Subject: Hollow reducer for our wrist joint, 5,000 a year

We build mid-priced industrial robots and need a hollow gear reducer for one joint, with cables running through its middle. Cost matters, but accuracy comes first.

The ratio is 27:1 with the housing held. Rated output is 98 N m at 15 r/min, for 6,000 hours. In an emergency stop it must survive 490 N m. The joint has no other bearing, so the unit also carries 686 N m of tilting moment and 5,880 N of thrust. Lost motion and transmission error may each be 1 arcmin at most. We need 45 N m/arcmin in torsion and 400 N m/arcmin in tilt.

Our castings follow the 10C frame:
- Housing: 146 mm h7 pilot, eight M6 screws on a 135 mm circle.
- Output: 110 mm h7 pilot and six M8 threads on a 90 mm circle, in two opposite groups of three, 45 degrees apart.
- Cable tube: its flange sits in a recess 60 mm across and 10.5 mm deep, with six M3 screws on a 50 mm circle. Leave at least 28 mm free through the unit.
- Input: our centre gear has 48 teeth, module 1, 20 degrees, thinned 0.04 mm. Its 35 mm journal must run in your unit.

Keep within 165 mm across, 75 mm along the axis and 6 kg.

The robot works indoors in any attitude. We close the input side and fill the grease; none may leak at the output. Old grease must drain without opening the reducer, and a unit that sticks in its casting must come out without a hammer.

A precision machining works will make it, from castings and forgings. It has no form grinder.

---

**What the joint has to carry**

At 15 r/min the input turns at 15 × 27 = 405 r/min and needs 98 / 27 = 3.6 N m before losses. The motor is the customer's. The emergency stop is five times the rated torque and sizes the gearing. Tilting moment and thrust size the main bearing. One arcminute at a radius of 57 mm is only 0.017 mm, and this decides the type of gearing.

**27:1 round an open middle**

In a planetary set the carrier moves by the full play of the planets' meshes. Teeth thinned by only 0.02 mm give each mesh 0.04 mm, over twice the allowance. A strain-wave gear at this ratio must flex its thin ring by about 57 / 27 = 2 mm, which strains it heavily. I choose a spur stage followed by a cycloid stage: discs with lobes orbit inside a ring of pins. Many pins share the load, and play in the fast spur stage is divided by 52 at the output.

With the given 48-tooth wheel, pins × gear teeth / 48 must be 26. Gears of 48 teeth and 26 pins would put the cranks 48 mm out, where their 22 mm bearings would cut through the ball row at 55 mm. Gears of 24 teeth and 52 pins put them at 36 mm. A disc then has 51 lobes. As that number is odd, one disc turned half round serves as the other.

**Two cranks, and bearings that just fit**

Three cranks would lower each load by a third, but add a shaft, a gear and four bearings. Two are enough. Each disc carries 49 N m. Over the 72 mm between cranks that is 680 N, and the pins' side push adds 49 / 0.0459 / 2 = 530 N, so a roller set bears 1.2 kN. The more heavily loaded tapered bearing takes 0.85 kN.

At 490 N m these become 6.1 kN against a static rating of 9.3, and 4.2 kN against 6.1. At rated torque the tapered bearing lasts (5.7 / 0.85)^(10/3) = 570 million turns, or 12,000 hours at 780 r/min. The crank's most highly stressed section, the 12.6 mm waist between its eccentrics, sees about 31 N m / 196 mm³ = 160 MPa in an emergency stop.

A 12 × 27 tapered bearing would reach to 22.5 mm from the axis, inside the 23.5 mm seat of the centre bearing. I specify 12 × 22 × 8, made to order, which leaves a 1.5 mm wall.

**Lobes, pins and one arcminute**

The pins are 3 × 16 mm on a 114 mm circle, and the throw is 0.9 mm. Throw times pins is 46.8 mm, safely below the 57 mm pin radius; at 1.1 mm the lobe curve would loop.

Only the flanks near the throw need to be close. They have 0.003 mm of play, which is 0.006 / 45.9 rad = 0.45 arcmin. The spur stage adds 0.06 / 12 / 52 rad = 0.33 arcmin. Tips open to 0.15 mm and roots are relieved by 0.35 mm, so a warm disc can't wedge there. The root relief also gives the grinding wheel its run-out.

The discs are bearing steel, forged, milled with stock on the flanks and hardened. With no form grinder, the flanks are ground in strokes, located from the finished crank bores. The pin grooves are reamed from the ground bearing seats within 0.02 mm and gauged on every housing. Pins and roller sets are picked by the micron.

**A carrier that closes round the discs**

Supporting the cranks at one end only would leave them overhung, so the carrier has two halves. Six posts, 19.2 mm high, pass through windows in the discs. Four are 17 mm across and hold M10 screws; two are 18.5 mm and hold taper pins. Each window leaves at least 2 mm round its post, of which the throw uses 0.9.

At 74 N m a screw clamps with about 74 / (0.2 × 0.010) = 37 kN. Four of them, at a friction of 0.12, hold 18 kN, or 17 kN when the full thrust pulls on the joint. The joint needs 245 / 0.0385 = 6.4 kN for torque and 5.6 kN for tilt, together 12 kN. The posts then bend at about 46 MPa. Both halves are forged 42CrMo4 and are finished as a numbered pair, so that cup seats and races line up.

**Holding the tilting moment**

One crossed-roller bearing would be shorter, but it would guide only one half of the carrier and leave the other to hang on the posts. I use two rows of 36 balls, 7 mm across, 29.2 mm apart and back to back at 40 degrees. Their lines of pressure meet the axis 122 mm apart, so 686 N m puts 686 / 0.122 = 5.6 kN on each row. By the usual ball-bearing formula a row is good for about 20 kN; induction-hardened races take somewhat less. Tilt, thrust and preload, simply added, make 5.6 + 5.9 + 2.5 = 14 kN.

The inner races are ground straight into the carrier halves. The outer races are separate hardened rings, pressed into a cast ductile-iron housing. They bear on the pin band from both sides, so thrust either way goes into solid iron. The hold flange's pad is ground down by each unit's measured end play plus 0.02 mm, which preloads the rows.

**Grease, cables and the way out**

The free bore is 31 mm. The unit has no wiring; the robot's cables run in their own tube. A 110 × 125 × 8 lip seal runs on the output pilot. Under each crank is a grease sump with an M8 × 1 plug, sunk below the output face. Two M6 threads in the housing take jacking screws from either side.

**Putting it together**

Plugs and lower cups go into the carrier, then the lower ball row and the housing with its outer ring. Discs and cranks go in as one group, followed by pins, upper ring and upper balls. The flange is closed on trial, gauged, ground and refitted. The screws seat it lightly, the taper pins are driven, and the screws are then tightened.

Upper cups, shims and circlips follow. The centre bearing must go in before the gears, whose tips overhang it by 0.5 mm. One wide spline tooth lets each gear on in one position only, which times both cranks alike. The lip seal is last.

**Check against the brief**

- Ratio 27:1: met, 1 + 52 × 24 / 48.
- 6,000 hours: met by the crank bearings, at 12,000, if their preload, still to be set, adds under 0.2 kN; flanks, pins, gears, main bearing and seal to be tested.
- 490 N m: met by calculation in crank bearings, cranks, gears (375 N on a tooth 4 mm wide, about 280 MPa), posts and screwed joint; the steels yield at about 600 MPa. Pressure on the lobes is estimated at 2,270 MPa and is to be tested.
- 686 N m and 5,880 N: met by calculation.
- Lost motion, 1 arcmin: missed as first assembled. The nominal value is 0.78, but with the scatter of the grooves I expect about a third of units to exceed 1 arcmin at their loosest place. These must be matched again after test; if that fails, the grooves' 0.02 mm zone must shrink.
- Transmission error: estimated at 0.5 arcmin, to be tested.
- Stiffness: estimated at 65 N m/arcmin or more for the discs in torsion, and 440 or more in tilt; the whole unit is to be tested. In torsion, cranks, bearings and carrier must together reach 1 / (1/45 − 1/65) = 146, which is still to be worked out.
- Interfaces and 28 mm passage: met, with 31 mm free.
- Size and mass: met, 147 mm across, 67.2 mm high, 5.0 kg.
- Output sealing: to be tested. The cable tube's flange needs a seal too, which isn't in the model yet.
- Draining: not shown. The plugs open only with the robot's link off, and old grease must first pass the lower crank bearings, which is to be tested.
- Removal: met, with the jacking threads.
- Cost: not costed; quotes for 5,000 a year are needed.

Three weak spots stay open. The crank bearings are specials, whose ratings their maker must confirm. The carrier halves can't be swapped between units, so the customer must be asked about spares in pairs. And the flank play closes when the discs run about 8 K warmer than the housing; beyond that the flanks are squeezed elastically. How warm the discs run must be worked out before release; above 8 K the play must grow, which adds lost motion when cold.

design.py (build123d, millimetres) builds the pieces and their assembly, and ends with product, the parts list, where each made piece names the folder of its shop programs. Its other words: bodies: what moves as one, the first standing still; joins: how the copies of a body hold; joints: a tree, each at 0 in the pose drawn; flexible: thin and springy; loops: pins that close a linkage; couples: gears, screws, belts and cables; order: each copy with the way it comes from, and how far; show: about six seconds of the product at work; stands: false if it is held, hung or bolted down; mounted: what a wall, door or bench holds; part_of: the larger machine; carries: the load of its use; yearly: how many are made in a year; spec: the ratings, loads, sizes and flows of such a product; tolerances: datums, sizes and fits that matter, by piece.

FILE: design.py
"""Hollow two-stage cycloidal (RV) robot joint reducer, size 10C: 98 N m, 27:1.

It lies output face down. The robot's centre gear (module 1, 48 teeth, journal 35) stands in the centre
bearing and turns both spur gears; the cranks swing two cycloid discs round a ring of pins, and hand the
discs' slow turn to the carrier. Motor, centre gear and cable tube belong to the robot.
"""
import math

from build123d import *


# ---- Gearing
PINS = 52
LOBES = PINS - 1
PIN_CIRCLE, PIN_D, PIN_L, PIN_EDGE = 114, 3, 16, 0.3
THROW = 0.9
GROOVE_POSITION = 0.02  # zone of each pin groove about the bearing seats, gauged on every housing
THROW_POSITION = 0.01  # zone of the eccentrics, and of the discs' bores that run on them
# The pins within WORKING_ARC of the throw, nine to a side, carry the torque on flanks that are ground after hardening.
# Tips and roots stand clear, so that a disc which runs warm or off centre backs away on its rollers and can't wedge.
FLANK_PLAY, WORKING_ARC = 0.003, 65  # 0.45 arcmin at the output
TIP_PLAY, ROOT_RELIEF, ROOT_D = 0.15, 0.35, 2.5  # the grinding wheel runs out in the root's relief
MODULE, PRESSURE_ANGLE = 1, 20
GEAR_TEETH = 24
GEAR_BACKLASH = 0.02  # with a centre gear thinned 0.04, 0.33 arcmin at the output
CENTRE_TEETH = 48  # the robot's centre gear
GEAR_D, GEAR_ROOT = MODULE * (GEAR_TEETH + 2), MODULE * (GEAR_TEETH - 2.5)
CRANK_R = MODULE * (GEAR_TEETH + CENTRE_TEETH) / 2
RATIO = 1 + PINS * GEAR_TEETH / CENTRE_TEETH
CARRIER_ANGLE = -51.1
CRANK_ANGLE = -LOBES * CARRIER_ANGLE % 360  # the way the upper eccentrics point

LEAD_IN, EDGE, DEBURR = 0.5, 0.3, 0.2  # chamfers of seats, of small bores and ends, and of screw holes
DRILL_POINT = 118

# ---- Pin housing; all heights are from the output face
HOUSING_D, HOUSING_Z0, HOUSING_Z1 = 147, 4.5, 49.5
PILOT_D, PILOT_Z, PILOT_LEAD, PILOT_TAPER = 146, 39, 1.8, 0.6  # 146 h7 pilot of the 10C frame
BOLTS, BOLT_CIRCLE, BOLT_HOLE = 8, 135, 6.6  # ISO 273 clearance for M6
JACK_THREAD, JACK_DRILL, JACK_ANGLE = 6, 5, -22.5
JACK_DEPTH = 12  # a clearance hole runs on to the far face, so that a screw pushes from either side
RING_SEAT, RING_SEAT_LEAD = 123, 0.8
BAND_D, BAND_Z0, BAND_Z1 = 115, 24.3, 40.5  # the grooved band
BAND_MID = (BAND_Z0 + BAND_Z1) / 2
SEAL_D, SEAL_W, SEAL_GRIP, LIP_GRIP = 125, 8, 0.2, 0.4  # the grips are a side
SEAL_LEAD = (1.8, 0.8)  # along and across: the ISO 6194 lead-in of bore and shaft
SEAL_Z = HOUSING_Z0 + SEAL_W

# ---- Main bearings: two angular contact rows, back to back, with the inner races on the carrier halves
BALLS, BALL_D, BALL_CIRCLE, UPPER_ROW_Z = 36, 7, 110, 47
LOWER_ROW_Z = 2 * BAND_MID - UPPER_ROW_Z
CONTACT_ANGLE, RACE_R = 40, 3.6
RACE_DR = (RACE_R - BALL_D / 2) * math.cos(math.radians(CONTACT_ANGLE))
RACE_DZ = (RACE_R - BALL_D / 2) * math.sin(math.radians(CONTACT_ANGLE))
RING_W, RING_RIB_D, RING_PRESS, RING_EDGE = 8.5, 112, 0.03, 0.8
RING_SHRINK = 0.85 * RING_PRESS / 2  # pressing in closes the race's radius by this, so it is ground so much larger
PRELOAD = 0.02  # the inner races stand so much closer than just touching: 2.5 kN, and 750 N m/arcmin in the balls
PAD_FIT = 0.1  # stock on the hold flange's pad, which is ground to each unit's measured end play to give PRELOAD
RIB_D = 109  # shoulder of the inner races
CAGE_POCKET = 7.15  # its mouth is 6.86, so that the balls snap in and stay
CAGE_BACK_Z, CAGE_WAIST_Z, CAGE_TIP_Z = 4.9, 3, -1  # from the balls' centres
CAGE_BACK = (54.9, 56.5)  # inner and outer radius
CAGE_WAIST, CAGE_TIP = (53.9, 56.55), (54, 56.45)
CAGE_LEDGE = 54.8  # inside this radius the waist runs under the inner race's rib
CLAW_SLOT, CLAW_ROOT_Z = 0.7, 2.6  # splits each finger into two claws, which spring 0.14 each off the mould

# ---- Hold flange
FLANGE_D, FLANGE_Z1, RIB_Z = 107, 58.5, 53.6
FLANGE_Z0 = 41
CENTRE_BORE, CENTRE_D, CENTRE_W = 35, 47, 7  # ISO 15 bearing 6807
CENTRE_LANDS, CENTRE_BALLS, CENTRE_BALL_D = (38.4, 43.6), 22, 3.5
CENTRE_Z = FLANGE_Z1 - CENTRE_W
CENTRE_SEAT = CENTRE_D - 0.02  # N6
FLANGE_BORE = 44
PAD_D, PAD_Z, PAD_FILLET = 96, 44, 1.5  # the raised face that lies on the posts
SCREW_R, SCREW_ANGLE, COUNTERBORE, SCREW_Z = 38.5, 42, 17, 44.5
SCREW_D, SCREW_HEAD, SCREW_KEY = 10, 16, 8  # ISO 4762 M10
SCREW_L, SCREW_HOLE = 20, 11  # ISO 273; with its chamfer it clears the 11.2 fillet under the head
POCKET_R0, POCKET_R1, POCKET_HALF_ANGLE, POCKET_DEPTH = 30, 44, 27.5, 8.5
POCKET_CORNER, POCKET_FILLET, POCKET_DRAFT = 4.5, 2.5, 7
SPOT_R, SPOT_ANGLE, SPOT_D, SPOT_DEPTH = 45.5, 24, 10, 1
DOWEL_R, DOWEL_TOP, DOWEL_SPOT_D, DOWEL_SPOT_Z = 37.5, 52, 11, 47
DOWEL_D, DOWEL_L, DOWEL_TAPER = 6, 20, 1 / 50  # ISO 8736 taper pin, named by its small end
DOWEL_GRIP, DOWEL_DRILL = 0.01, 5.8  # the pin is driven 0.5 past touching
# Flange and carrier are a numbered pair: bolted together they get their taper holes, and pinned, both races and all cup seats
SEAT_POSITION, DOWEL_POSITION = 0.015, 0.01  # zones of the cup seats and taper holes, which that holding keeps

# ---- Output carrier
OUTPUT_D, THROUGH_BORE = 110, 31  # 110 h7 pilot of the 10C frame
OUTPUT_Z, FLOOR_Z = 12, 21.8  # end of the seal land, foot of the posts
RECESS_D, RECESS_DEPTH, RECESS_FILLET = 60, 10.5, 1  # takes the flange of the robot's cable tube
RELIEF_D, RELIEF_W, RELIEF_Z, RELIEF_CORNER = 54, 45, 17.8, 8  # hollow between the posts
TUBE_SCREWS, TUBE_CIRCLE, TUBE_THREAD, TUBE_DRILL = 6, 50, 3, 2.5
TUBE_DEPTH, TUBE_DRILL_DEPTH = 4.5, 5.5  # blind, to keep the grease in
POST_BOSS, ROOT_FILLET = 17, 0.5  # each screw and each taper pin has a post of its own
POST_DRILL, POST_THREAD_DEPTH, POST_DRILL_DEPTH = 8.5, 19, 22.5
POST_CLEAR, POST_CLEAR_DEPTH = 10.5, 5  # the thread starts so deep that 8.5 of the screw is free to stretch
DOWEL_DEPTH, DOWEL_DRILL_DEPTH = 10, 12
DOWEL_BOSS = 18.5  # keeps the taper pin's centre 1.5 diameters from the post's sides
OUT_CIRCLE, OUT_SPREAD, OUT_THREAD, OUT_DRILL, OUT_DEPTH, OUT_DRILL_DEPTH = 90, 45, 8, 6.8, 12, 15
PLUG_R = 39
PLUG_D, PLUG_PITCH, PLUG_L = 8, 1, 8  # ISO 9974 port and plug M8x1
PLUG_COLLAR_D, PLUG_COLLAR_T, PLUG_KEY, PLUG_KEY_DEPTH = 12, 4, 4, 5
PLUG_SINK_D, PLUG_SINK = 13, 4.5  # the collar tightens on this spot face, and stays below the output face
SUMP_D, SUMP_Z = 19, 12.5  # grease room under each crank

# ---- Cycloid discs
DISC_T, DISC_GAP, DISC_BORE = 8, 0.06, 35
WINDOW_ROOM = 2  # round the posts: the throw, and 1.1 to spare
SCREW_WINDOW, DOWEL_WINDOW = POST_BOSS + 2 * WINDOW_ROOM, DOWEL_BOSS + 2 * WINDOW_ROOM
WINDOW_SPREAD = 9  # the middle windows run on so many degrees each way, up to the spokes that brace the rim
CLAMP_R, CLAMP_ANGLE, CLAMP_HOLE = 23, 55, 5.5  # the disc is bolted down here while its lobes are cut

# ---- Cranks and what they carry
# The crank bearings are reducer sizes, made to order in class P5; the listed 12x27x13 would cut into the centre seat
CONE_BORE, CUP_D, TAPER_W, CUP_W = 12, 22, 8, 6.5  # C 5.7 kN, C0 6.1 kN; it bears 0.85 kN at 98 N m and 4.2 at 490
CUP_SEAT = CUP_D - 0.02  # N6 for the lower cups; the upper ones slide, to take the preload
CONE_SEAT, JOURNAL_D = CONE_BORE - 0.004, CONE_BORE + 0.006  # the cone's mean bore, on a k5 journal: 0.01 tight
ECCENTRIC_D, ROLLER_D, ROLLER_W, ROLLERS = 15, 3.5, 8, 12  # C 10 kN, C0 9.3 kN; it bears 1.2 kN at 98 N m and 6.1 at 490
ROLLER_BORE = ECCENTRIC_D + 2 * ROLLER_D  # each set is picked by grade for its gauged bore and eccentric: no play, within 0.001
WAIST_D, WAIST_W = 12.6, 1.1  # wheel run-out between the eccentrics
WASHER_D, WASHER_BORE, WASHER_T = 19.6, 12.5, 1  # the bore clears the radius at the crank's shoulder
SHIM_D, SHIM_BORE, SHIM_T = 21.8, 18, 0.5  # ground to the thickness that preloads the crank's bearings
LOWER_CONE_Z, UPPER_CONE_Z = BAND_Z0 - WASHER_T, BAND_Z1 + WASHER_T
CUP_SEAT_Z, SHIM_Z = LOWER_CONE_Z - TAPER_W, UPPER_CONE_Z + TAPER_W
BORE_CLIP_Z = SHIM_Z + SHIM_T
CRANK_Z0, CRANK_Z1 = CUP_SEAT_Z, 67.2
NECK_D, NECK_Z0, NECK_Z1 = 9.5, 50.8, 59.2  # hob run-out
SPLINE_TEETH, SPLINE_D, SPLINE_ROOT, SPLINE_ANGLE, SPLINE_TOOTH = 10, 11.9, 9.7, 25, 2.1  # the upper cone slides over it
SPLINE_ROOM = 0.3  # at tips and roots; the flanks are a push fit without play
MASTER_GAP, MASTER_R, MASTER_TOOTH = 2, 5.2, 1.8  # one wide gap, over the throw, alone takes the gear's one wide tooth
MASTER_Z = 59.5
CENTRE_HOLE_D, CENTRE_HOLE_ANGLE = 4.2, 60
GEAR_Z, GEAR_W, GEAR_TIP_RELIEF = 60, 4, (2, 0.5)
CLIP_Z = GEAR_Z + GEAR_W + 0.2  # end play takes up the stack under the gear
CLIP_T, CLIP_GROOVE_W, CLIP_GROOVE_D, BORE_GROOVE_D = 1, 1.1, 11.5, 23  # DIN 471 for 12, DIN 472 for 22
CLIP_GROOVE_Z, BORE_GROOVE_Z = (z + CLIP_T - CLIP_GROOVE_W for z in (CLIP_Z, BORE_CLIP_Z))  # the clips bear on the upper flanks
CLIP_ANGLE = -89
SPACER_D, SPACER_BORE = 14.5, 12.1
SPACER_L = GEAR_Z - SHIM_Z

UP = (Align.CENTER, Align.CENTER, Align.MIN)
DOWN = (Align.CENTER, Align.CENTER, Align.MAX)


def polar(radius, angle):
    return radius * math.cos(math.radians(angle)), radius * math.sin(math.radians(angle))


def beside_cranks(radius, angle):
    """Four places, that angle to each side of each crank."""
    return [polar(radius, a) for a in (angle, 180 - angle, 180 + angle, -angle)]


# Places on the carrier halves, whose X axis runs through the cranks
CRANK_AT = [(CRANK_R, 0), (-CRANK_R, 0)]
PLUG_AT = [(PLUG_R, 0), (-PLUG_R, 0)]
DOWEL_AT = [(0, DOWEL_R), (0, -DOWEL_R)]
SCREW_AT = beside_cranks(SCREW_R, SCREW_ANGLE)
CLAMP_AT = beside_cranks(CLAMP_R, CLAMP_ANGLE)
SPOT_AT = beside_cranks(SPOT_R, SPOT_ANGLE)
OUT_AT = [polar(OUT_CIRCLE / 2, post + k * OUT_SPREAD) for post in (90, 270) for k in (-1, 0, 1)]
TUBE_AT = [polar(TUBE_CIRCLE / 2, (k + 0.5) * 360 / TUBE_SCREWS) for k in range(TUBE_SCREWS)]
# Places on the housing
BOLT_AT = [polar(BOLT_CIRCLE / 2, k * 360 / BOLTS) for k in range(BOLTS)]
JACK_AT = [polar(BOLT_CIRCLE / 2, JACK_ANGLE + a) for a in (0, 180)]
PIN_AT = [polar(PIN_CIRCLE / 2, k * 360 / PINS) for k in range(PINS)]
BALL_AT = [polar(BALL_CIRCLE / 2, k * 360 / BALLS) for k in range(BALLS)]


def race(row_r, row_z, rib_d, side, way):
    """Centre, bottom and rib edge (r, z) of a ball race. side: 1 outer, -1 inner; way: 1 if its rib is above the balls."""
    r, z = row_r - side * RACE_DR, row_z - way * RACE_DZ
    return (r, z), (r + side * RACE_R, z), (rib_d / 2, z + way * math.sqrt(RACE_R**2 - (rib_d / 2 - r) ** 2))


FLANGE_RACE = race(BALL_CIRCLE / 2, UPPER_ROW_Z - PRELOAD / 2, RIB_D, -1, 1)
CARRIER_RACE = race(BALL_CIRCLE / 2, LOWER_ROW_Z + PRELOAD / 2, RIB_D, -1, -1)
RING_RACE = race(BALL_CIRCLE / 2 + RING_SHRINK, UPPER_ROW_Z - BAND_Z1, RING_RIB_D, 1, -1)


def half_section(*corners):
    """A section to revolve, through (r, z) corners."""
    with BuildSketch(Plane.XZ) as section:
        with BuildLine():
            Polyline(*corners, close=True)
        make_face()
    return section.sketch


def raced_section(ball_race, *corners):
    """A section to revolve: from the race's rib edge through the corners to its bottom, closed by the race."""
    centre, bottom, rib = (Vector(p) for p in ball_race)
    with BuildSketch(Plane.XZ) as section:
        with BuildLine():
            Polyline(rib, *corners, bottom)
            ThreePointArc(bottom, centre + (bottom + rib - centre * 2).normalized() * RACE_R, rib)
        make_face()
    return section.sketch


def rims(part, *circles):
    """The circular edges with these (diameter, height)."""
    return [e for e in part.edges().filter_by(GeomType.CIRCLE)
            if any(abs(2 * e.radius - d) < 1e-3 and abs(e.arc_center.Z - z) < 1e-3 for d, z in circles)]


def at_height(places, z):
    return [(x, y, z) for x, y in places]


def point_length(d, angle=DRILL_POINT):
    return d / 2 / math.tan(math.radians(angle / 2))


def blind_hole(d, depth, drill, drill_depth):
    """A tapped or ground hole, down from z = 0, with the drill's run-on and point."""
    with BuildPart() as hole:
        revolve(half_section((0, 0), (d / 2, 0), (d / 2, -depth), (drill / 2, -depth), (drill / 2, -drill_depth),
                             (0, -drill_depth - point_length(drill))), Axis.Z)
    return hole.part


def dowel_hole_d(z):
    """The taper that runs through flange and post, at this height."""
    return DOWEL_D - DOWEL_GRIP + DOWEL_TAPER * (z - DOWEL_TOP + DOWEL_L)


def dowel_hole(mouth_z):
    """The taper from its countersunk mouth down into the post, with the drill's run-on and point."""
    end_z, drill_z, drill_r = FLANGE_Z0 - DOWEL_DEPTH, FLANGE_Z0 - DOWEL_DRILL_DEPTH, DOWEL_DRILL / 2
    mouth_r = dowel_hole_d(mouth_z - EDGE) / 2
    with BuildPart() as hole:
        revolve(half_section((0, mouth_z), (mouth_r + EDGE, mouth_z), (mouth_r, mouth_z - EDGE), (dowel_hole_d(end_z) / 2, end_z),
                             (drill_r, end_z), (drill_r, drill_z), (0, drill_z - point_length(DOWEL_DRILL))), Axis.Z)
    return hole.part


def involute_outline(teeth, root_d, tip_d, thickness, pressure_angle, phase=0.0):
    """Involute teeth, so thick on the pitch circle; phase 0 puts a tooth on +X, 0.5 a gap."""
    pitch_r = MODULE * teeth / 2
    base_r = pitch_r * math.cos(math.radians(pressure_angle))
    root_r, tip_r = root_d / 2, tip_d / 2
    foot_r = max(base_r, root_r)

    def involute(r):
        pressure = math.acos(min(base_r / r, 1))
        return math.tan(pressure) - pressure

    def flank(r, tooth, side):
        half = thickness / (2 * pitch_r) + involute(pitch_r) - involute(r)
        return polar(r, 360 * (tooth + phase) / teeth + side * math.degrees(half))

    with BuildSketch() as outline:
        with BuildLine():
            for k in range(teeth):
                for side in (-1, 1):
                    Spline(*[flank(foot_r + (tip_r - foot_r) * step / 4, k, side) for step in range(5)])
                    if foot_r > root_r:
                        Line(flank(root_r, k, side), flank(foot_r, k, side))
                ThreePointArc(flank(tip_r, k, -1), flank(tip_r, k, 0), flank(tip_r, k, 1))
                ThreePointArc(flank(root_r, k, 1), flank(root_r, k + 0.5, 0), flank(root_r, k + 1, -1))
        make_face()
    return outline.sketch


def lobe_point(lobe, offset=0.0, stock=0.0):
    """The disc's flank, so many lobes on from the root on +X: a shortened epicycloid less the pin's radius and the play.

    offset moves the whole outline outward; stock lies on the working flank and fades toward the tip.
    """
    turn = 360 * lobe / LOBES
    past_work = max(360 * abs(lobe - round(lobe)) - WORKING_ARC, 0) / (180 - WORKING_ARC)
    relief = math.sin(past_work * math.pi / 2) ** 2
    play = (FLANK_PLAY - stock) * (1 - relief) + TIP_PLAY * relief
    ring = Vector(polar(PIN_CIRCLE / 2, turn))
    orbit = Vector(polar(THROW, PINS * turn))
    point = ring - orbit - (ring - orbit * PINS).normalized() * (PIN_D / 2 + play - offset)
    return point.X, point.Y


ROOT_R = lobe_point(0)[0] - ROOT_RELIEF + ROOT_D / 2  # to the centres of the roots' reliefs


def lobe_steps(count):
    """Places from one tip to the next, closer together in the tight root."""
    return [k / count - 0.5 + 0.7 * math.sin(math.tau * k / count) / math.tau for k in range(count + 1)]


def curved_slot(radius, spread, width):
    """A slot on the +Y side, whose centre line runs so many degrees each way."""
    with BuildSketch() as slot:
        with BuildLine(mode=Mode.PRIVATE):
            arc = CenterArc((0, 0), radius, 90 - spread, 2 * spread)
        SlotArc(arc, width)
    return slot.sketch


def middle_window():
    """The disc's window round the taper pin's post on the +Y side."""
    return curved_slot(DOWEL_R, WINDOW_SPREAD, DOWEL_WINDOW)


def relief_outline():
    with BuildSketch() as relief:
        Circle(RELIEF_D / 2)
        Rectangle(RELIEF_W, 2 * RELIEF_D, mode=Mode.INTERSECT)
        fillet(relief.vertices(), RELIEF_CORNER)
    return relief.sketch


def kidney_pocket(above=0.0):
    """The forged pocket on the +Y side of the hold flange, carried on so far above its face."""
    with BuildPart() as pocket:
        with BuildSketch(Plane.XY.offset(FLANGE_Z1 + above)) as mouth:
            Circle(POCKET_R1)
            Circle(POCKET_R0, mode=Mode.SUBTRACT)
            Polygon((0, 0), polar(FLANGE_D, 90 - POCKET_HALF_ANGLE), polar(FLANGE_D, 90 + POCKET_HALF_ANGLE),
                    align=None, mode=Mode.INTERSECT)
            fillet(mouth.vertices(), POCKET_CORNER)
        extrude(amount=-POCKET_DEPTH - above)
        walls = [f for f in pocket.faces() if abs(f.normal_at().Z) < 0.5]
        draft(walls, Plane.XY.offset(FLANGE_Z1), -POCKET_DRAFT)
        fillet(pocket.faces().sort_by(Axis.Z)[0].edges(), POCKET_FILLET)
    return pocket.part


def band_outline():
    """The opening of the housing's band, with a groove for each pin."""
    with BuildSketch() as opening:
        Circle(BAND_D / 2)
        with PolarLocations(PIN_CIRCLE / 2, PINS):
            with Locations(Rot(0, 0, 180)):
                Circle(PIN_D / 2)  # reamed from the ground seats, not form ground
    return opening.sketch


# ---------------------------------------------------------------- made pieces

def make_pin_housing():
    step = (HOUSING_D - PILOT_D) / 2
    along, across = SEAL_LEAD
    with BuildPart() as housing:
        revolve(half_section(
            (SEAL_D / 2 + across, HOUSING_Z0), (HOUSING_D / 2, HOUSING_Z0), (HOUSING_D / 2, PILOT_Z - step), (PILOT_D / 2, PILOT_Z),
            (PILOT_D / 2, HOUSING_Z1 - PILOT_LEAD), (PILOT_D / 2 - PILOT_TAPER, HOUSING_Z1), (RING_SEAT / 2, HOUSING_Z1),
            (RING_SEAT / 2, BAND_Z1), (PIN_CIRCLE / 2, BAND_Z1), (PIN_CIRCLE / 2, BAND_Z0), (RING_SEAT / 2, BAND_Z0),
            (RING_SEAT / 2, SEAL_Z), (SEAL_D / 2, SEAL_Z), (SEAL_D / 2, HOUSING_Z0 + along)), Axis.Z)
        chamfer(rims(housing, (HOUSING_D, HOUSING_Z0)), LEAD_IN)
        chamfer(rims(housing, (RING_SEAT, SEAL_Z)), EDGE)
        chamfer(rims(housing, (RING_SEAT, HOUSING_Z1)), RING_SEAT_LEAD)
        extrude(band_outline(), amount=HOUSING_Z1, mode=Mode.SUBTRACT)
        with Locations(*BOLT_AT):
            Cylinder(BOLT_HOLE / 2, HOUSING_Z1, align=UP, mode=Mode.SUBTRACT)
        with Locations(*JACK_AT):
            Cylinder(JACK_THREAD / 2, HOUSING_Z1, align=UP, mode=Mode.SUBTRACT)
            Cylinder(BOLT_HOLE / 2, HOUSING_Z1 - JACK_DEPTH, align=UP, mode=Mode.SUBTRACT)
        chamfer(rims(housing, (BOLT_HOLE, HOUSING_Z0), (BOLT_HOLE, HOUSING_Z1), (JACK_THREAD, HOUSING_Z1)), DEBURR)
    return housing.part


def make_output_carrier():
    land_r = CARRIER_RACE[1][0]
    along, across = SEAL_LEAD
    with BuildPart() as carrier:
        revolve(raced_section(
            CARRIER_RACE, (RIB_D / 2, OUTPUT_Z + (OUTPUT_D - RIB_D) / 2), (OUTPUT_D / 2, OUTPUT_Z), (OUTPUT_D / 2, along),
            (OUTPUT_D / 2 - across, 0), (RECESS_D / 2, 0), (RECESS_D / 2, RECESS_DEPTH), (THROUGH_BORE / 2, RECESS_DEPTH),
            (THROUGH_BORE / 2, RELIEF_Z), (RELIEF_W / 2 - 1, RELIEF_Z), (RELIEF_W / 2 - 1, FLOOR_Z), (land_r, FLOOR_Z)), Axis.Z)
        chamfer(rims(carrier, (2 * land_r, FLOOR_Z)), 2 * LEAD_IN)
        chamfer(rims(carrier, (RECESS_D, 0), (THROUGH_BORE, RECESS_DEPTH), (THROUGH_BORE, RELIEF_Z)), LEAD_IN)
        fillet(rims(carrier, (RECESS_D, RECESS_DEPTH)), RECESS_FILLET)
        extrude(Plane.XY.offset(RELIEF_Z) * relief_outline(), amount=FLOOR_Z - RELIEF_Z, mode=Mode.SUBTRACT)
        # Six posts reach through the discs to the hold flange
        with BuildSketch(Plane.XY.offset(FLOOR_Z)):
            with Locations(*SCREW_AT):
                Circle(POST_BOSS / 2)
            with Locations(*DOWEL_AT):
                Circle(DOWEL_BOSS / 2)
        extrude(amount=FLANGE_Z0 - FLOOR_Z)
        feet = carrier.edges(Select.LAST).filter_by_position(Axis.Z, FLOOR_Z - 0.01, FLOOR_Z + 0.01)
        relief_floor = carrier.faces().filter_by(Plane.XY).filter_by_position(Axis.Z, RELIEF_Z - 0.01, RELIEF_Z + 0.01)[0]
        fillet([*feet, *relief_floor.outer_wire().edges()], ROOT_FILLET)
        screw_hole = blind_hole(SCREW_D, POST_THREAD_DEPTH, POST_DRILL, POST_DRILL_DEPTH)
        with Locations(*at_height(SCREW_AT, FLANGE_Z0)):
            add(screw_hole, mode=Mode.SUBTRACT)
            Cylinder(POST_CLEAR / 2, POST_CLEAR_DEPTH, align=DOWN, mode=Mode.SUBTRACT)
        taper = dowel_hole(FLANGE_Z0)
        with Locations(*DOWEL_AT):
            add(taper, mode=Mode.SUBTRACT)
        # Seats of the lower tapered cups, each over a sump and its drain
        for d, z, places in ((CUP_SEAT, CUP_SEAT_Z, CRANK_AT), (SUMP_D, SUMP_Z, CRANK_AT), (PLUG_D, 0, PLUG_AT)):
            with Locations(*at_height(places, z)):
                Cylinder(d / 2, FLOOR_Z - z, align=UP, mode=Mode.SUBTRACT)
        with Locations(*PLUG_AT):
            Cylinder(PLUG_SINK_D / 2, PLUG_SINK, align=UP, mode=Mode.SUBTRACT)
        chamfer(rims(carrier, (CUP_SEAT, FLOOR_Z)), EDGE)
        chamfer(rims(carrier, (POST_CLEAR, FLANGE_Z0), (PLUG_SINK_D, 0)), DEBURR)
        # Output face: threads for the robot's link and for its cable tube
        out_hole = blind_hole(OUT_THREAD, OUT_DEPTH, OUT_DRILL, OUT_DRILL_DEPTH)
        with Locations(*OUT_AT):
            add(out_hole, rotation=(180, 0, 0), mode=Mode.SUBTRACT)
        tube_hole = blind_hole(TUBE_THREAD, TUBE_DEPTH, TUBE_DRILL, TUBE_DRILL_DEPTH)
        with Locations(*at_height(TUBE_AT, RECESS_DEPTH)):
            add(tube_hole, rotation=(180, 0, 0), mode=Mode.SUBTRACT)
    return carrier.part


def make_hold_flange():
    land_r = FLANGE_RACE[1][0]
    with BuildPart() as flange:
        revolve(raced_section(
            FLANGE_RACE, (RIB_D / 2, RIB_Z), (FLANGE_D / 2, RIB_Z), (FLANGE_D / 2, FLANGE_Z1), (CENTRE_SEAT / 2, FLANGE_Z1),
            (CENTRE_SEAT / 2, CENTRE_Z), (FLANGE_BORE / 2, CENTRE_Z), (FLANGE_BORE / 2, FLANGE_Z0), (PAD_D / 2, FLANGE_Z0),
            (PAD_D / 2, PAD_Z), (land_r, PAD_Z)), Axis.Z)
        chamfer(rims(flange, (FLANGE_D, FLANGE_Z1), (2 * land_r, PAD_Z), (FLANGE_BORE, FLANGE_Z0)), LEAD_IN)
        fillet(rims(flange, (PAD_D, PAD_Z)), PAD_FILLET)
        pocket = kidney_pocket()
        with PolarLocations(0, 2):
            add(pocket, mode=Mode.SUBTRACT)
        with Locations(*at_height(SCREW_AT, FLANGE_Z1)):
            CounterBoreHole(SCREW_HOLE / 2, COUNTERBORE / 2, FLANGE_Z1 - SCREW_Z)
        with Locations(*at_height(DOWEL_AT, FLANGE_Z1)):
            Hole(DOWEL_SPOT_D / 2, FLANGE_Z1 - DOWEL_SPOT_Z)
        taper = dowel_hole(DOWEL_SPOT_Z)
        with Locations(*DOWEL_AT):
            add(taper, mode=Mode.SUBTRACT)
        with Locations(*at_height(SPOT_AT, FLANGE_Z1)):
            Hole(SPOT_D / 2, SPOT_DEPTH)
        with Locations(*at_height(CRANK_AT, BORE_GROOVE_Z)):
            Hole(CUP_D / 2)
            Cylinder(BORE_GROOVE_D / 2, CLIP_GROOVE_W, align=UP, mode=Mode.SUBTRACT)
        chamfer(rims(flange, (RIB_D, RIB_Z), (CENTRE_SEAT, FLANGE_Z1), (CUP_D, FLANGE_Z1), (SCREW_HOLE, SCREW_Z)), EDGE)
        chamfer(rims(flange, (COUNTERBORE, FLANGE_Z1)), DEBURR)
    return flange.part


def make_cycloid_disc():
    """Both discs are alike: with an odd number of lobes, half a turn puts a tip where a root was."""
    window = middle_window()
    with BuildPart() as disc:
        with BuildSketch():
            with BuildLine():
                for k in range(LOBES):
                    Spline(*[lobe_point(k + step) for step in lobe_steps(24)])  # ground in strokes, not by a form wheel
            make_face()
            with PolarLocations(ROOT_R, LOBES):
                Circle(ROOT_D / 2, mode=Mode.SUBTRACT)
            Circle(DISC_BORE / 2, mode=Mode.SUBTRACT)
            with Locations(*CRANK_AT):
                Circle(ROLLER_BORE / 2, mode=Mode.SUBTRACT)
            with Locations(*CLAMP_AT):
                Circle(CLAMP_HOLE / 2, mode=Mode.SUBTRACT)
            with Locations(*SCREW_AT):
                Circle(SCREW_WINDOW / 2, mode=Mode.SUBTRACT)
            with PolarLocations(0, 2):
                add(window, mode=Mode.SUBTRACT)
        extrude(amount=DISC_T)
        chamfer(rims(disc, (DISC_BORE, 0), (DISC_BORE, DISC_T)), LEAD_IN)
        chamfer(rims(disc, (ROLLER_BORE, 0), (ROLLER_BORE, DISC_T)), EDGE)
    return disc.part


def make_crankshaft():
    """The upper eccentric and the master gap of the spline point along +X."""
    spline = involute_outline(SPLINE_TEETH, SPLINE_ROOT, SPLINE_D, SPLINE_TOOTH, SPLINE_ANGLE, 0.5)
    with BuildPart() as crank:
        extrude(Plane.XY.offset(NECK_Z1) * spline, amount=CRANK_Z1 - NECK_Z1)
        with BuildSketch(Plane.XY.offset(CLIP_GROOVE_Z)):
            Circle(JOURNAL_D)
            Circle(CLIP_GROOVE_D / 2, mode=Mode.SUBTRACT)
        extrude(amount=CLIP_GROOVE_W, mode=Mode.SUBTRACT)
        with BuildSketch(Plane.XY.offset(MASTER_Z)):
            SlotCenterPoint((MASTER_R + MASTER_GAP, 0), (MASTER_R, 0), MASTER_GAP)
        extrude(amount=CRANK_Z1 - MASTER_Z, mode=Mode.SUBTRACT)
        revolve(half_section((0, CRANK_Z0), (JOURNAL_D / 2, CRANK_Z0), (JOURNAL_D / 2, NECK_Z0), (NECK_D / 2, NECK_Z0),
                             (NECK_D / 2, NECK_Z1), (0, NECK_Z1)), Axis.Z)
        with Locations((0, 0, BAND_MID)):
            Cylinder(WAIST_D / 2, WAIST_W)
        with Locations((-THROW, 0, BAND_Z0), (THROW, 0, BAND_MID + WAIST_W / 2)):
            Cylinder(ECCENTRIC_D / 2, (BAND_Z1 - BAND_Z0 - WAIST_W) / 2, align=UP)
        chamfer(rims(crank, (JOURNAL_D, CRANK_Z0), (JOURNAL_D, NECK_Z0)), EDGE)
        # Centres for grinding
        depth = point_length(CENTRE_HOLE_D, CENTRE_HOLE_ANGLE)
        for z, way in ((CRANK_Z0, 1), (CRANK_Z1, -1)):
            revolve(half_section((0, z), (CENTRE_HOLE_D / 2, z), (0, z + way * depth)), Axis.Z, mode=Mode.SUBTRACT)
    return crank.part


def spline_bore():
    """The master tooth lies on +X, in line with a tooth of the gear: either way up, the gear goes on only in time."""
    bore = SPLINE_ROOT + SPLINE_ROOM
    spline = involute_outline(SPLINE_TEETH, bore, SPLINE_D + SPLINE_ROOM, SPLINE_TOOTH, SPLINE_ANGLE, 0.5)
    with BuildSketch() as opening:
        add(spline)
        Rectangle(SPLINE_D, MASTER_TOOTH, align=(Align.MIN, Align.CENTER), mode=Mode.SUBTRACT)
        Circle(bore / 2)
    return opening.sketch


def make_spur_gear():
    tip_r = GEAR_D / 2
    across, down = GEAR_TIP_RELIEF
    with BuildPart() as gear:
        extrude(involute_outline(GEAR_TEETH, GEAR_ROOT, GEAR_D, math.pi * MODULE / 2 - GEAR_BACKLASH, PRESSURE_ANGLE), amount=GEAR_W)
        extrude(spline_bore(), amount=GEAR_W, mode=Mode.SUBTRACT)
        # The teeth's ends are bevelled, so that the centre gear slides into mesh
        for z, way in ((0, 1), (GEAR_W, -1)):
            revolve(half_section((tip_r - across, z), (tip_r + across, z + way * 2 * down), (tip_r + across, z)),
                    Axis.Z, mode=Mode.SUBTRACT)
    return gear.part


def plain_ring(d, bore, height):
    with BuildPart() as ring:
        with BuildSketch():
            Circle(d / 2)
            Circle(bore / 2, mode=Mode.SUBTRACT)
        extrude(amount=height)
    return ring.part


def make_gear_spacer():
    with BuildPart() as spacer:
        Cylinder(SPACER_D / 2, SPACER_L, align=UP)
        Hole(SPACER_BORE / 2)
        chamfer(rims(spacer, (SPACER_BORE, 0), (SPACER_BORE, SPACER_L)), EDGE)
    return spacer.part


def make_thrust_washer():
    return plain_ring(WASHER_D, WASHER_BORE, WASHER_T)


def make_cup_shim():
    return plain_ring(SHIM_D, SHIM_BORE, SHIM_T)


def make_ring_pin():
    with BuildPart() as pin:
        Cylinder(PIN_D / 2, PIN_L)
        chamfer(pin.edges().filter_by(GeomType.CIRCLE), PIN_EDGE)
    return pin.part


def make_main_outer_ring():
    """Its tall rib, at z = 0, also keeps the pins and discs in place."""
    outside, mouth_r = RING_SEAT + RING_PRESS, RING_RACE[1][0]
    with BuildPart() as ring:
        revolve(raced_section(RING_RACE, (RING_RIB_D / 2, 0), (outside / 2, 0), (outside / 2, RING_W), (mouth_r, RING_W)), Axis.Z)
        chamfer(rims(ring, (outside, 0), (outside, RING_W)), RING_EDGE)
    return ring.part


def cage_ring():
    with BuildPart() as ring:
        revolve(half_section((CAGE_TIP[0], CAGE_TIP_Z), (CAGE_TIP[1], CAGE_TIP_Z), (CAGE_WAIST[1], CAGE_WAIST_Z),
                             (CAGE_BACK[1], CAGE_BACK_Z), (CAGE_BACK[0], CAGE_BACK_Z), (CAGE_LEDGE, CAGE_WAIST_Z),
                             (CAGE_WAIST[0], CAGE_WAIST_Z)), Axis.Z)
    return ring.part


def claw_slot(down_to):
    """The slot in the finger on +X, from its round root down to this height."""
    with BuildPart() as slot:
        with BuildSketch(Plane.YZ.offset(CAGE_WAIST[0] - 1)):
            with Locations((0, CLAW_ROOT_Z - CLAW_SLOT / 2)):
                Circle(CLAW_SLOT / 2)
                Rectangle(CLAW_SLOT, CLAW_ROOT_Z - CLAW_SLOT / 2 - down_to, align=(Align.CENTER, Align.MAX))
        extrude(amount=CAGE_WAIST[1] - CAGE_WAIST[0] + 2)
    return slot.part


def make_ball_cage():
    """A crown cage: a ring over the balls, with a pair of claws between each two that reach past their middles."""
    slot = claw_slot(CAGE_TIP_Z - 1)
    with BuildPart() as cage:
        add(cage_ring())
        with PolarLocations(BALL_CIRCLE / 2, BALLS, start_angle=180 / BALLS):
            Sphere(CAGE_POCKET / 2, rotation=(0, 90, 0), mode=Mode.SUBTRACT)
        with PolarLocations(0, BALLS):
            add(slot, mode=Mode.SUBTRACT)
    return cage.part


# ---------------------------------------------------------------- bought pieces

def make_ball():
    with BuildPart() as ball:
        Sphere(BALL_D / 2)
    return ball.part


def make_roller_set():
    pitch_r = (ECCENTRIC_D + ROLLER_D) / 2
    with BuildPart() as rollers:
        Cylinder(pitch_r + 1, ROLLER_W)
        Cylinder(pitch_r - 1, ROLLER_W, mode=Mode.SUBTRACT)
        with PolarLocations(pitch_r, ROLLERS):
            Cylinder(ROLLER_D / 2, ROLLER_W - 1.4)
    return rollers.part


def make_taper_cone():
    """Cone, cage and rollers; the cone's back face is at z = 0."""
    with BuildPart() as cone:
        revolve(half_section((CONE_SEAT / 2, 0), (8.4, 0), (8.4, 1.2), (9.2, 1.4), (8.2, 7.2), (7.3, 7.2), (7.3, TAPER_W),
                             (CONE_SEAT / 2, TAPER_W)), Axis.Z)
        with PolarLocations(8.4, 16):
            with Locations(Location((0, 0, 4.2), (0, -10, 0))):
                Cone(1.2, 1.03, 4.8)
    return cone.part


def make_taper_cup():
    with BuildPart() as cup:
        revolve(half_section((10.13, TAPER_W - CUP_W), (CUP_D / 2, TAPER_W - CUP_W), (CUP_D / 2, TAPER_W), (8.745, TAPER_W)), Axis.Z)
        chamfer(rims(cup, (CUP_D, TAPER_W)), EDGE)
    return cup.part


def make_centre_outer_ring():
    with BuildPart() as ring:
        add(plain_ring(CENTRE_D, CENTRE_LANDS[1], CENTRE_W))
        chamfer(rims(ring, (CENTRE_D, 0), (CENTRE_D, CENTRE_W)), EDGE)
        with Locations((0, 0, CENTRE_W / 2)):
            Torus((CENTRE_BORE + CENTRE_D) / 4, CENTRE_BALL_D / 2 + 0.02, mode=Mode.SUBTRACT)
    return ring.part


def make_centre_inner_ring():
    """Inner ring, balls and ribbon cage."""
    pitch_r = (CENTRE_BORE + CENTRE_D) / 4
    with BuildPart() as ring:
        with Locations((0, 0, CENTRE_W / 2)):
            Cylinder(pitch_r + 0.7, 1)
            Cylinder(pitch_r - 0.7, 1, mode=Mode.SUBTRACT)
            with PolarLocations(pitch_r, CENTRE_BALLS, start_angle=180 / CENTRE_BALLS):
                Sphere(CENTRE_BALL_D / 2)
        add(plain_ring(CENTRE_LANDS[0], CENTRE_BORE, CENTRE_W))
        chamfer(rims(ring, (CENTRE_BORE, 0), (CENTRE_BORE, CENTRE_W)), EDGE)
    return ring.part


def make_lip_seal():
    """The lip and its garter spring face the grease."""
    shaft, bore = OUTPUT_D / 2, SEAL_D / 2 + SEAL_GRIP
    with BuildPart() as seal:
        revolve(half_section((shaft + 0.5, 0), (bore, 0), (bore, SEAL_W - EDGE), (bore - EDGE, SEAL_W), (bore - 1.6, SEAL_W),
                             (bore - 1.6, 1.6), (shaft + 2.2, 1.6), (shaft + 1.6, 5), (shaft + 2.2, 6.8), (shaft + 1, 6.8),
                             (shaft - LIP_GRIP, 5.6), (shaft - LIP_GRIP, 5.2), (shaft + 0.9, 2.4)), Axis.Z)
        with Locations((0, 0, 5.2)):
            Torus(shaft + 2.3, 0.9)
    return seal.part


def make_carrier_screw():
    with BuildPart() as screw:
        Cylinder(SCREW_HEAD / 2, SCREW_D, align=UP)
        Cylinder(SCREW_D / 2, SCREW_L, align=DOWN)
        chamfer(rims(screw, (SCREW_HEAD, SCREW_D)), 0.9)
        chamfer(rims(screw, (SCREW_D, -SCREW_L)), 0.6)
        with BuildSketch(Plane.XY.offset(SCREW_D)):
            RegularPolygon(SCREW_KEY / 2, 6, major_radius=False)
        extrude(amount=-5.5, mode=Mode.SUBTRACT)
        chamfer(screw.faces().sort_by(Axis.Z)[-1].inner_wires()[0].edges(), LEAD_IN)
    return screw.part


def make_dowel():
    """A taper pin, tapped M4 at its large end for a puller."""
    with BuildPart() as dowel:
        Cone(DOWEL_D / 2, (DOWEL_D + DOWEL_TAPER * DOWEL_L) / 2, DOWEL_L, align=DOWN)
        chamfer(dowel.edges().filter_by(GeomType.CIRCLE), EDGE)
        add(blind_hole(4, 6, 3.3, 9), mode=Mode.SUBTRACT)
        chamfer(rims(dowel, (4, 0)), DEBURR)
    return dowel.part


def make_drain_plug():
    """The collar bears at z = 0."""
    with BuildPart() as plug:
        Cylinder(PLUG_D / 2, PLUG_L, align=UP)
        Cylinder(PLUG_COLLAR_D / 2, PLUG_COLLAR_T, align=DOWN)  # its captive nitrile ring lies flush in the bearing face
        chamfer(rims(plug, (PLUG_D, PLUG_L), (PLUG_COLLAR_D, -PLUG_COLLAR_T)), LEAD_IN)
        with BuildSketch(Plane.XY.offset(-PLUG_COLLAR_T)):
            RegularPolygon(PLUG_KEY / 2, 6, major_radius=False)
        extrude(amount=PLUG_KEY_DEPTH, mode=Mode.SUBTRACT)
    return plug.part


def make_gear_circlip():
    """Open toward +X."""
    with BuildPart() as clip:
        with BuildSketch() as outline:
            Circle(9)
            Polygon((-2, 0), (9, -8.5), (9, 8.5), align=None, mode=Mode.INTERSECT)
            with Locations((-0.4, 0)):
                Circle(7.2)
            Circle(CLIP_GROOVE_D / 2, mode=Mode.SUBTRACT)
            Rectangle(10, 3.4, align=(Align.MIN, Align.CENTER), mode=Mode.SUBTRACT)
            fillet([v for v in outline.vertices() if abs(math.hypot(v.X, v.Y) - 9) < 1e-3 and abs(v.Y) > 3], 1.5)
            with Locations(polar(7.3, 31), polar(7.3, -31)):
                Circle(0.85, mode=Mode.SUBTRACT)
        extrude(amount=CLIP_T)
    return clip.part


def make_bore_circlip():
    """With inverted lugs, which clear the gear spacer."""
    with BuildPart() as clip:
        with BuildSketch():
            Circle(BORE_GROOVE_D / 2)
            Circle(8.7, mode=Mode.SUBTRACT)
            Rectangle(BORE_GROOVE_D, 6, align=(Align.MIN, Align.CENTER), mode=Mode.SUBTRACT)
            with Locations(polar(9.9, 27), polar(9.9, -27)):
                Circle(0.6, mode=Mode.SUBTRACT)
        extrude(amount=CLIP_T)
    return clip.part

# ---------------------------------------------------------------- assembly

CARRIER = Rot(0, 0, CARRIER_ANGLE)
FLIP = Rot(180, 0, 0)
CRANKS = [Pos(*polar(CRANK_R, CARRIER_ANGLE + a)) * Rot(0, 0, CRANK_ANGLE) for a in (0, 180)]
LOWER_DISC_Z, UPPER_DISC_Z = BAND_MID - DISC_GAP / 2 - DISC_T, BAND_MID + DISC_GAP / 2
ECCENTRICS = [Pos(-THROW, 0, LOWER_DISC_Z + DISC_T / 2), Pos(THROW, 0, UPPER_DISC_Z + DISC_T / 2)]
TAPERS = [Pos(0, 0, LOWER_CONE_Z) * FLIP, Pos(0, 0, UPPER_CONE_Z)]

if __name__ == "__main__":
    disc, crankshaft, gear, spacer = make_cycloid_disc(), make_crankshaft(), make_spur_gear(), make_gear_spacer()
    pin, outer_ring, cage, ball = make_ring_pin(), make_main_outer_ring(), make_ball_cage(), make_ball()
    rollers, cone, cup, washer, shim = make_roller_set(), make_taper_cone(), make_taper_cup(), make_thrust_washer(), make_cup_shim()
    screw, dowel, plug = make_carrier_screw(), make_dowel(), make_drain_plug()
    gear_clip, bore_clip = make_gear_circlip(), make_bore_circlip()
    assembly = Compound(children=[
        Location() * make_pin_housing(),  # Pin housing-1
        *[Pos(x, y, BAND_MID) * pin for x, y in PIN_AT],  # Ring pin
        Pos(0, 0, BAND_Z0) * FLIP * outer_ring,  # Main outer ring-1
        Pos(0, 0, BAND_Z1) * outer_ring,  # Main outer ring-2
        Pos(0, 0, HOUSING_Z0) * make_lip_seal(),  # Lip seal-1
        *[Pos(x, y, z) * ball for z in (LOWER_ROW_Z, UPPER_ROW_Z) for x, y in BALL_AT],  # Ball
        Pos(0, 0, LOWER_ROW_Z) * Rot(0, 0, 180 / BALLS) * FLIP * cage,  # Ball cage-1
        Pos(0, 0, UPPER_ROW_Z) * Rot(0, 0, 180 / BALLS) * cage,  # Ball cage-2
        CARRIER * make_output_carrier(),  # Output carrier-1
        CARRIER * make_hold_flange(),  # Hold flange-1
        *[CARRIER * Pos(x, y, SCREW_Z) * Rot(0, 0, 25) * screw for x, y in SCREW_AT],  # Carrier screw
        *[CARRIER * Pos(x, y, DOWEL_TOP) * dowel for x, y in DOWEL_AT],  # Dowel
        *[CARRIER * Pos(x, y, PLUG_SINK) * plug for x, y in PLUG_AT],  # Drain plug
        Pos(0, 0, CENTRE_Z) * make_centre_outer_ring(),  # Centre bearing outer ring-1
        Pos(0, 0, CENTRE_Z) * make_centre_inner_ring(),  # Centre bearing inner ring-1
        Pos(*polar(-THROW, CRANK_ANGLE), LOWER_DISC_Z) * CARRIER * Rot(0, 0, 180) * disc,  # Cycloid disc-1
        Pos(*polar(THROW, CRANK_ANGLE), UPPER_DISC_Z) * CARRIER * disc,  # Cycloid disc-2
        *[crank * crankshaft for crank in CRANKS],  # Crankshaft
        *[crank * place * rollers for crank in CRANKS for place in ECCENTRICS],  # Roller set
        *[crank * Pos(0, 0, z) * washer for crank in CRANKS for z in (LOWER_CONE_Z, BAND_Z1)],  # Thrust washer
        *[crank * place * cone for crank in CRANKS for place in TAPERS],  # Taper cone
        *[crank * place * cup for crank in CRANKS for place in TAPERS],  # Taper cup
        *[crank * Pos(0, 0, SHIM_Z) * shim for crank in CRANKS],  # Cup shim
        *[crank * Pos(0, 0, BORE_CLIP_Z) * bore_clip for crank in CRANKS],  # Bore circlip
        *[crank * Pos(0, 0, SHIM_Z) * spacer for crank in CRANKS],  # Gear spacer
        *[crank * Pos(0, 0, GEAR_Z) * gear for crank in CRANKS],  # Spur gear
        *[crank * Pos(0, 0, CLIP_Z) * Rot(0, 0, CLIP_ANGLE - CRANK_ANGLE) * gear_clip for crank in CRANKS],  # Gear circlip
    ])


def copies(name, first, last):
    return [f"{name}-{k}" for k in range(first, last + 1)]


def on_crank(k):
    """The copies that turn with crank k."""
    return [*(f"{name}-{k}" for name in ("Crankshaft", "Gear spacer", "Spur gear", "Gear circlip")),
            *(copy for name in ("Roller set", "Thrust washer", "Taper cone") for copy in copies(name, 2 * k - 1, 2 * k))]


def in_row(k):
    return copies("Ball", (k - 1) * BALLS + 1, k * BALLS)


def hinge(name, on, moves, place):
    return {"name": name, "type": "hinge", "on": on, "moves": moves, "at": list(place.position), "axis": [0, 0, 1]}


def from_above(*names, travel=60):
    return {"put": list(names), "from": [0, 0, 1], "travel": travel}


def from_below(*names, travel=60):
    return {"put": list(names), "from": [0, 0, -1], "travel": travel}


def crank_group(k):
    steps = [{"put": [f"Crankshaft-{k}"]}]
    for name in ("Roller set", "Thrust washer", "Taper cone"):
        steps += [from_below(f"{name}-{2 * k - 1}"), from_above(f"{name}-{2 * k}")]
    return {"group": f"crank {k}", "steps": steps}


def row_group(k, way_in):
    return {"group": f"ball row {k}", "steps": [{"put": [f"Ball cage-{k}"]}, way_in(*in_row(k))]}


def bands(d, size, *places, **more):
    """Round faces of one diameter and ISO band, each by a point on its axis."""
    return [{"at": list(at), "d": d, "size": size, **more} for at in places]


def pair_drawing(dowel_z, seat_z, more=()):
    """One half of the carrier is gauged from what locates the other: the joint face and the two taper holes."""
    return {"datums": [[0, DOWEL_R + DOWEL_D, FLANGE_Z0], *at_height(DOWEL_AT, dowel_z)],
            "features": [*({"at": at, "size": "H6", "position": zone}
                           for places, z, zone in ((CRANK_AT, seat_z, SEAT_POSITION), (DOWEL_AT, dowel_z, DOWEL_POSITION))
                           for at in at_height(places, z)), *more]}


TAPER_BEARING = f"tapered roller bearing {CONE_BORE}x{CUP_D}x{TAPER_W}"
CENTRE_BEARING = f"open ball bearing 6807 C3, {CENTRE_BORE}x{CENTRE_D}x{CENTRE_W}"
CAGE_RATIO = (1 - BALL_D * math.cos(math.radians(CONTACT_ANGLE)) / BALL_CIRCLE) / 2
SHOW_TURN = 60

product = {
    "name": "Hollow RV robot joint reducer, 98 N m, 27:1",
    "yearly": 5000,
    "part_of": "industrial robot",
    "pieces": {
        "Pin housing": {"folder": "pin_housing", "material": "ductile iron", "finish": "steel"},
        "Output carrier": {"folder": "output_carrier", "material": "alloy steel 42CrMo4", "finish": "steel"},
        "Hold flange": {"folder": "hold_flange", "material": "alloy steel 42CrMo4", "finish": "steel"},
        "Cycloid disc": {"folder": "cycloid_disc", "material": "bearing steel 100Cr6", "finish": "steel"},
        "Crankshaft": {"folder": "crankshaft", "material": "case-hardening steel 16MnCr5", "finish": "steel"},
        "Spur gear": {"folder": "spur_gear", "material": "case-hardening steel 16MnCr5", "finish": "steel"},
        "Gear spacer": {"folder": "gear_spacer", "material": "free-cutting steel 11SMnPb30", "finish": "steel"},
        "Ring pin": {"folder": "ring_pin", "material": "bearing steel 100Cr6", "finish": "steel"},
        "Main outer ring": {"folder": "main_outer_ring", "material": "bearing steel 100Cr6", "finish": "steel"},
        "Ball cage": {"folder": "ball_cage", "material": "PA6-GF30", "finish": "black plastic"},
        "Thrust washer": {"folder": "thrust_washer", "material": "spring steel", "finish": "steel"},
        "Cup shim": {"folder": "cup_shim", "material": "spring steel", "finish": "steel"},
        "Ball": {"bought": f"BALL {BALL_D}", "finish": "chrome"},
        "Roller set": {"bought": f"needle roller and cage bearing K{ECCENTRIC_D}x{ROLLER_BORE:g}x{ROLLER_W}, graded by the micron",
                       "material": "bearing steel 100Cr6", "finish": "steel", "grams": 8},
        "Taper cone": {"bought": TAPER_BEARING, "material": "bearing steel 100Cr6", "finish": "steel", "grams": 7},
        "Taper cup": {"bought": TAPER_BEARING, "material": "bearing steel 100Cr6", "finish": "steel", "grams": 5},
        "Centre bearing outer ring": {"bought": CENTRE_BEARING, "material": "bearing steel 100Cr6", "finish": "steel", "grams": 12},
        "Centre bearing inner ring": {"bought": CENTRE_BEARING, "material": "bearing steel 100Cr6", "finish": "steel", "grams": 15},
        "Lip seal": {"bought": f"radial shaft seal {OUTPUT_D}x{SEAL_D}x{SEAL_W} NBR", "material": "rubber NBR",
                     "finish": "black rubber", "grams": 35},  # rubber on a steel case, with a steel garter spring
        "Carrier screw": {"bought": f"ISO4762 M{SCREW_D}x{SCREW_L}", "finish": "blackened steel"},  # class 12.9 with a DIN 267-27 locking coat, 74 N m
        "Dowel": {"bought": f"taper pin with internal thread ISO 8736 {DOWEL_D}x{DOWEL_L}", "material": "free-cutting steel 11SMnPb30",
                  "finish": "steel", "grams": 4},
        "Drain plug": {"bought": f"collar screw plug ISO 9974-4 M{PLUG_D}x{PLUG_PITCH}, hexagon socket", "material": "steel C45",
                       "finish": "blackened steel", "grams": 6,  # tightened to 10 N m
                       "threads": [{"male": True, "d": PLUG_D, "pitch": PLUG_PITCH, "from": [0, 0, 0], "to": [0, 0, PLUG_L]}]},
        "Gear circlip": {"bought": "circlip DIN 471 12x1", "material": "spring steel", "finish": "steel", "grams": 0.5, "flexible": True},
        "Bore circlip": {"bought": "inverted-lug bore circlip JV 22x1", "material": "spring steel", "finish": "blackened steel",
                         "grams": 1.2, "flexible": True},
    },
    "bodies": {
        "housing": ["Pin housing-1"],
        "carrier": ["Output carrier-1", "Hold flange-1", "Centre bearing outer ring-1", *copies("Carrier screw", 1, 4),
                    *copies("Dowel", 1, 2), *copies("Drain plug", 1, 2), *copies("Taper cup", 1, 4), *copies("Cup shim", 1, 2),
                    *copies("Bore circlip", 1, 2)],
        "input seat": ["Centre bearing inner ring-1"],
        "front crank": on_crank(1),
        "rear crank": on_crank(2),
        "lower disc": ["Cycloid disc-1"],
        "upper disc": ["Cycloid disc-2"],
        "lower balls": ["Ball cage-1", *in_row(1)],
        "upper balls": ["Ball cage-2", *in_row(2)],
    },
    "joins": [
        *([ring, "Pin housing-1", "press"] for ring in ("Main outer ring-1", "Main outer ring-2", "Lip seal-1")),
        *([pin, half, "press"] for pin in copies("Dowel", 1, 2) for half in ("Output carrier-1", "Hold flange-1")),
        *([cone, f"Crankshaft-{k}", "press"] for k in (1, 2) for cone in copies("Taper cone", 2 * k - 1, 2 * k)),
        *([cup, "Output carrier-1", "press"] for cup in ("Taper cup-1", "Taper cup-3")),
        ["Centre bearing outer ring-1", "Hold flange-1", "press"],
        *([f"Gear circlip-{k}", f"Crankshaft-{k}", "snap"] for k in (1, 2)),
        *([clip, "Hold flange-1", "snap"] for clip in copies("Bore circlip", 1, 2)),
        # Once snapped in, the balls roll free in their pockets and carry from race to race; the cage bears no load
        *([ball, f"Ball cage-{k}", "snap"] for k in (1, 2) for ball in in_row(k)),
    ],
    "joints": [
        hinge("output", "housing", "carrier", Pos(0, 0, BAND_MID)),
        hinge("input", "carrier", "input seat", Pos(0, 0, CENTRE_Z + CENTRE_W / 2)),
        hinge("front crank", "carrier", "front crank", CRANKS[0] * Pos(0, 0, BAND_MID)),
        hinge("rear crank", "carrier", "rear crank", CRANKS[1] * Pos(0, 0, BAND_MID)),
        hinge("lower disc", "rear crank", "lower disc", CRANKS[1] * ECCENTRICS[0]),
        hinge("upper disc", "front crank", "upper disc", CRANKS[0] * ECCENTRICS[1]),
        hinge("lower balls", "housing", "lower balls", Pos(0, 0, LOWER_ROW_Z)),
        hinge("upper balls", "housing", "upper balls", Pos(0, 0, UPPER_ROW_Z)),
    ],
    "loops": [
        {"between": ["lower disc", "front crank"], "at": list((CRANKS[0] * ECCENTRICS[0]).position), "axis": [0, 0, 1]},
        {"between": ["upper disc", "rear crank"], "at": list((CRANKS[1] * ECCENTRICS[1]).position), "axis": [0, 0, 1]},
    ],
    # One turn of the cranks steps the carrier back by one pin. It is the cranks that drive and the carrier that follows;
    # each disc bears on eight or nine pins at a time, and these on the housing, which the discs never touch
    "couples": [
        {"follows": "front crank", "drive": "output", "ratio": -PINS, "between": ["Cycloid disc-2", "Pin housing-1"]},
        {"follows": "rear crank", "drive": "output", "ratio": -PINS, "between": ["Cycloid disc-1", "Pin housing-1"]},
    ],
    "order": [
        {"put": ["Output carrier-1"]},
        from_below(*copies("Drain plug", 1, 2)),
        from_above("Taper cup-1", "Taper cup-3"),
        row_group(1, from_above),
        from_above("@ball row 1"),
        {"group": "case", "steps": [{"put": ["Pin housing-1"]}, from_below("Main outer ring-1")]},
        from_above("@case"),
        # Discs, cranks and housing are gauged first, and roller sets and pins are picked by grade to suit them:
        # the rollers without play, the pins up to 0.002 tight in the grooves that stand proudest
        crank_group(1),
        crank_group(2),
        {"group": "cycloid set", "steps": [{"put": ["Cycloid disc-1"]}, from_above("@crank 1"), from_above("@crank 2"),
                                           from_above("Cycloid disc-2")]},
        from_above("@cycloid set"),
        from_above(*copies("Ring pin", 1, PINS)),
        from_above("Main outer ring-2"),
        row_group(2, from_below),
        from_above("@ball row 2"),
        # The pair is first closed on trial; the flange comes off again, and its pad is ground by the end play plus PRELOAD
        from_above("Hold flange-1"),
        # The screws, at 3 N m, seat the pad on the posts, so that the pins are driven against the carrier and not through
        # the balls; the pins draw the flange into place, and only then are the screws tightened crosswise
        from_above(*copies("Carrier screw", 1, 4)),
        from_above(*copies("Dowel", 1, 2)),
        from_above("Taper cup-2", "Taper cup-4"),
        from_above(*copies("Cup shim", 1, 2)),
        from_above(*copies("Bore circlip", 1, 2)),
        from_above("Centre bearing outer ring-1", "Centre bearing inner ring-1"),
        from_above(*copies("Gear spacer", 1, 2)),
        from_above(*copies("Spur gear", 1, 2)),
        from_above(*copies("Gear circlip", 1, 2)),
        from_below("Lip seal-1"),
    ],
    "tolerances": {
        "Output carrier": pair_drawing(FLANGE_Z0 - DOWEL_DEPTH / 2, (CUP_SEAT_Z + FLOOR_Z) / 2,
                                       bands(OUTPUT_D, "h7", (0, 0, OUTPUT_Z / 2))),
        "Hold flange": pair_drawing((FLANGE_Z0 + DOWEL_SPOT_Z) / 2, SHIM_Z - CUP_W / 2),
        "Pin housing": {"datums": [[*polar(BOLT_CIRCLE / 2, -JACK_ANGLE), HOUSING_Z1], [0, 0, UPPER_ROW_Z]],
                        "features": [*bands(RING_SEAT, "JS6", (0, 0, LOWER_ROW_Z), (0, 0, UPPER_ROW_Z)),
                                     *bands(PILOT_D, "h7", (0, 0, UPPER_ROW_Z)),
                                     *bands(PIN_D, "H7", *at_height(PIN_AT, BAND_MID), position=GROOVE_POSITION)]},
        "Main outer ring": {"features": bands(RING_SEAT + RING_PRESS, "js5", (0, 0, RING_W / 2))},
        "Cycloid disc": {"datums": [[0, DISC_BORE / 2 + 2 * LEAD_IN, 0], *at_height(CRANK_AT, DISC_T / 2)],
                         "features": bands(ROLLER_BORE, "JS6", *at_height(CRANK_AT, DISC_T / 2), position=THROW_POSITION)},
        "Crankshaft": {"features": [*bands(JOURNAL_D, "js5", (0, 0, LOWER_CONE_Z), (0, 0, UPPER_CONE_Z)),
                                    *bands(ECCENTRIC_D, "js5", *(place.position for place in ECCENTRICS), position=THROW_POSITION)]},
    },
    "show": [{"move": {"input": (RATIO - 1) * turn, "output": turn, "lower balls": CAGE_RATIO * turn, "upper balls": CAGE_RATIO * turn},
              "seconds": 3} for turn in (SHOW_TURN, 0)],
    "stands": False,  # bolted into the robot; on the bench it rests on its output face
    "mounted": ["Pin housing-1"],
    "carries": [{"on": ["Output carrier-1"], "newtons": 5880}],  # allowed thrust
    "spec": {
        "size": [HOUSING_D, HOUSING_D, CRANK_Z1],
        "grams": 5000,
        "mates": [["Pin housing-1", f"PCD {BOLT_CIRCLE}"], ["Output carrier-1", f"PCD {OUT_CIRCLE}"], ["Output carrier-1", f"M{OUT_THREAD}"]],
        "loads": [
            {"joint": "output", "newton_metres": 490},  # momentary: five times the rated 98
            {"on": "Output carrier-1", "newtons": 4900, "way": [0, 0, -1], "at": [140, 0, 0]},  # the allowed tilting moment, 686 N m
        ],
    },
}
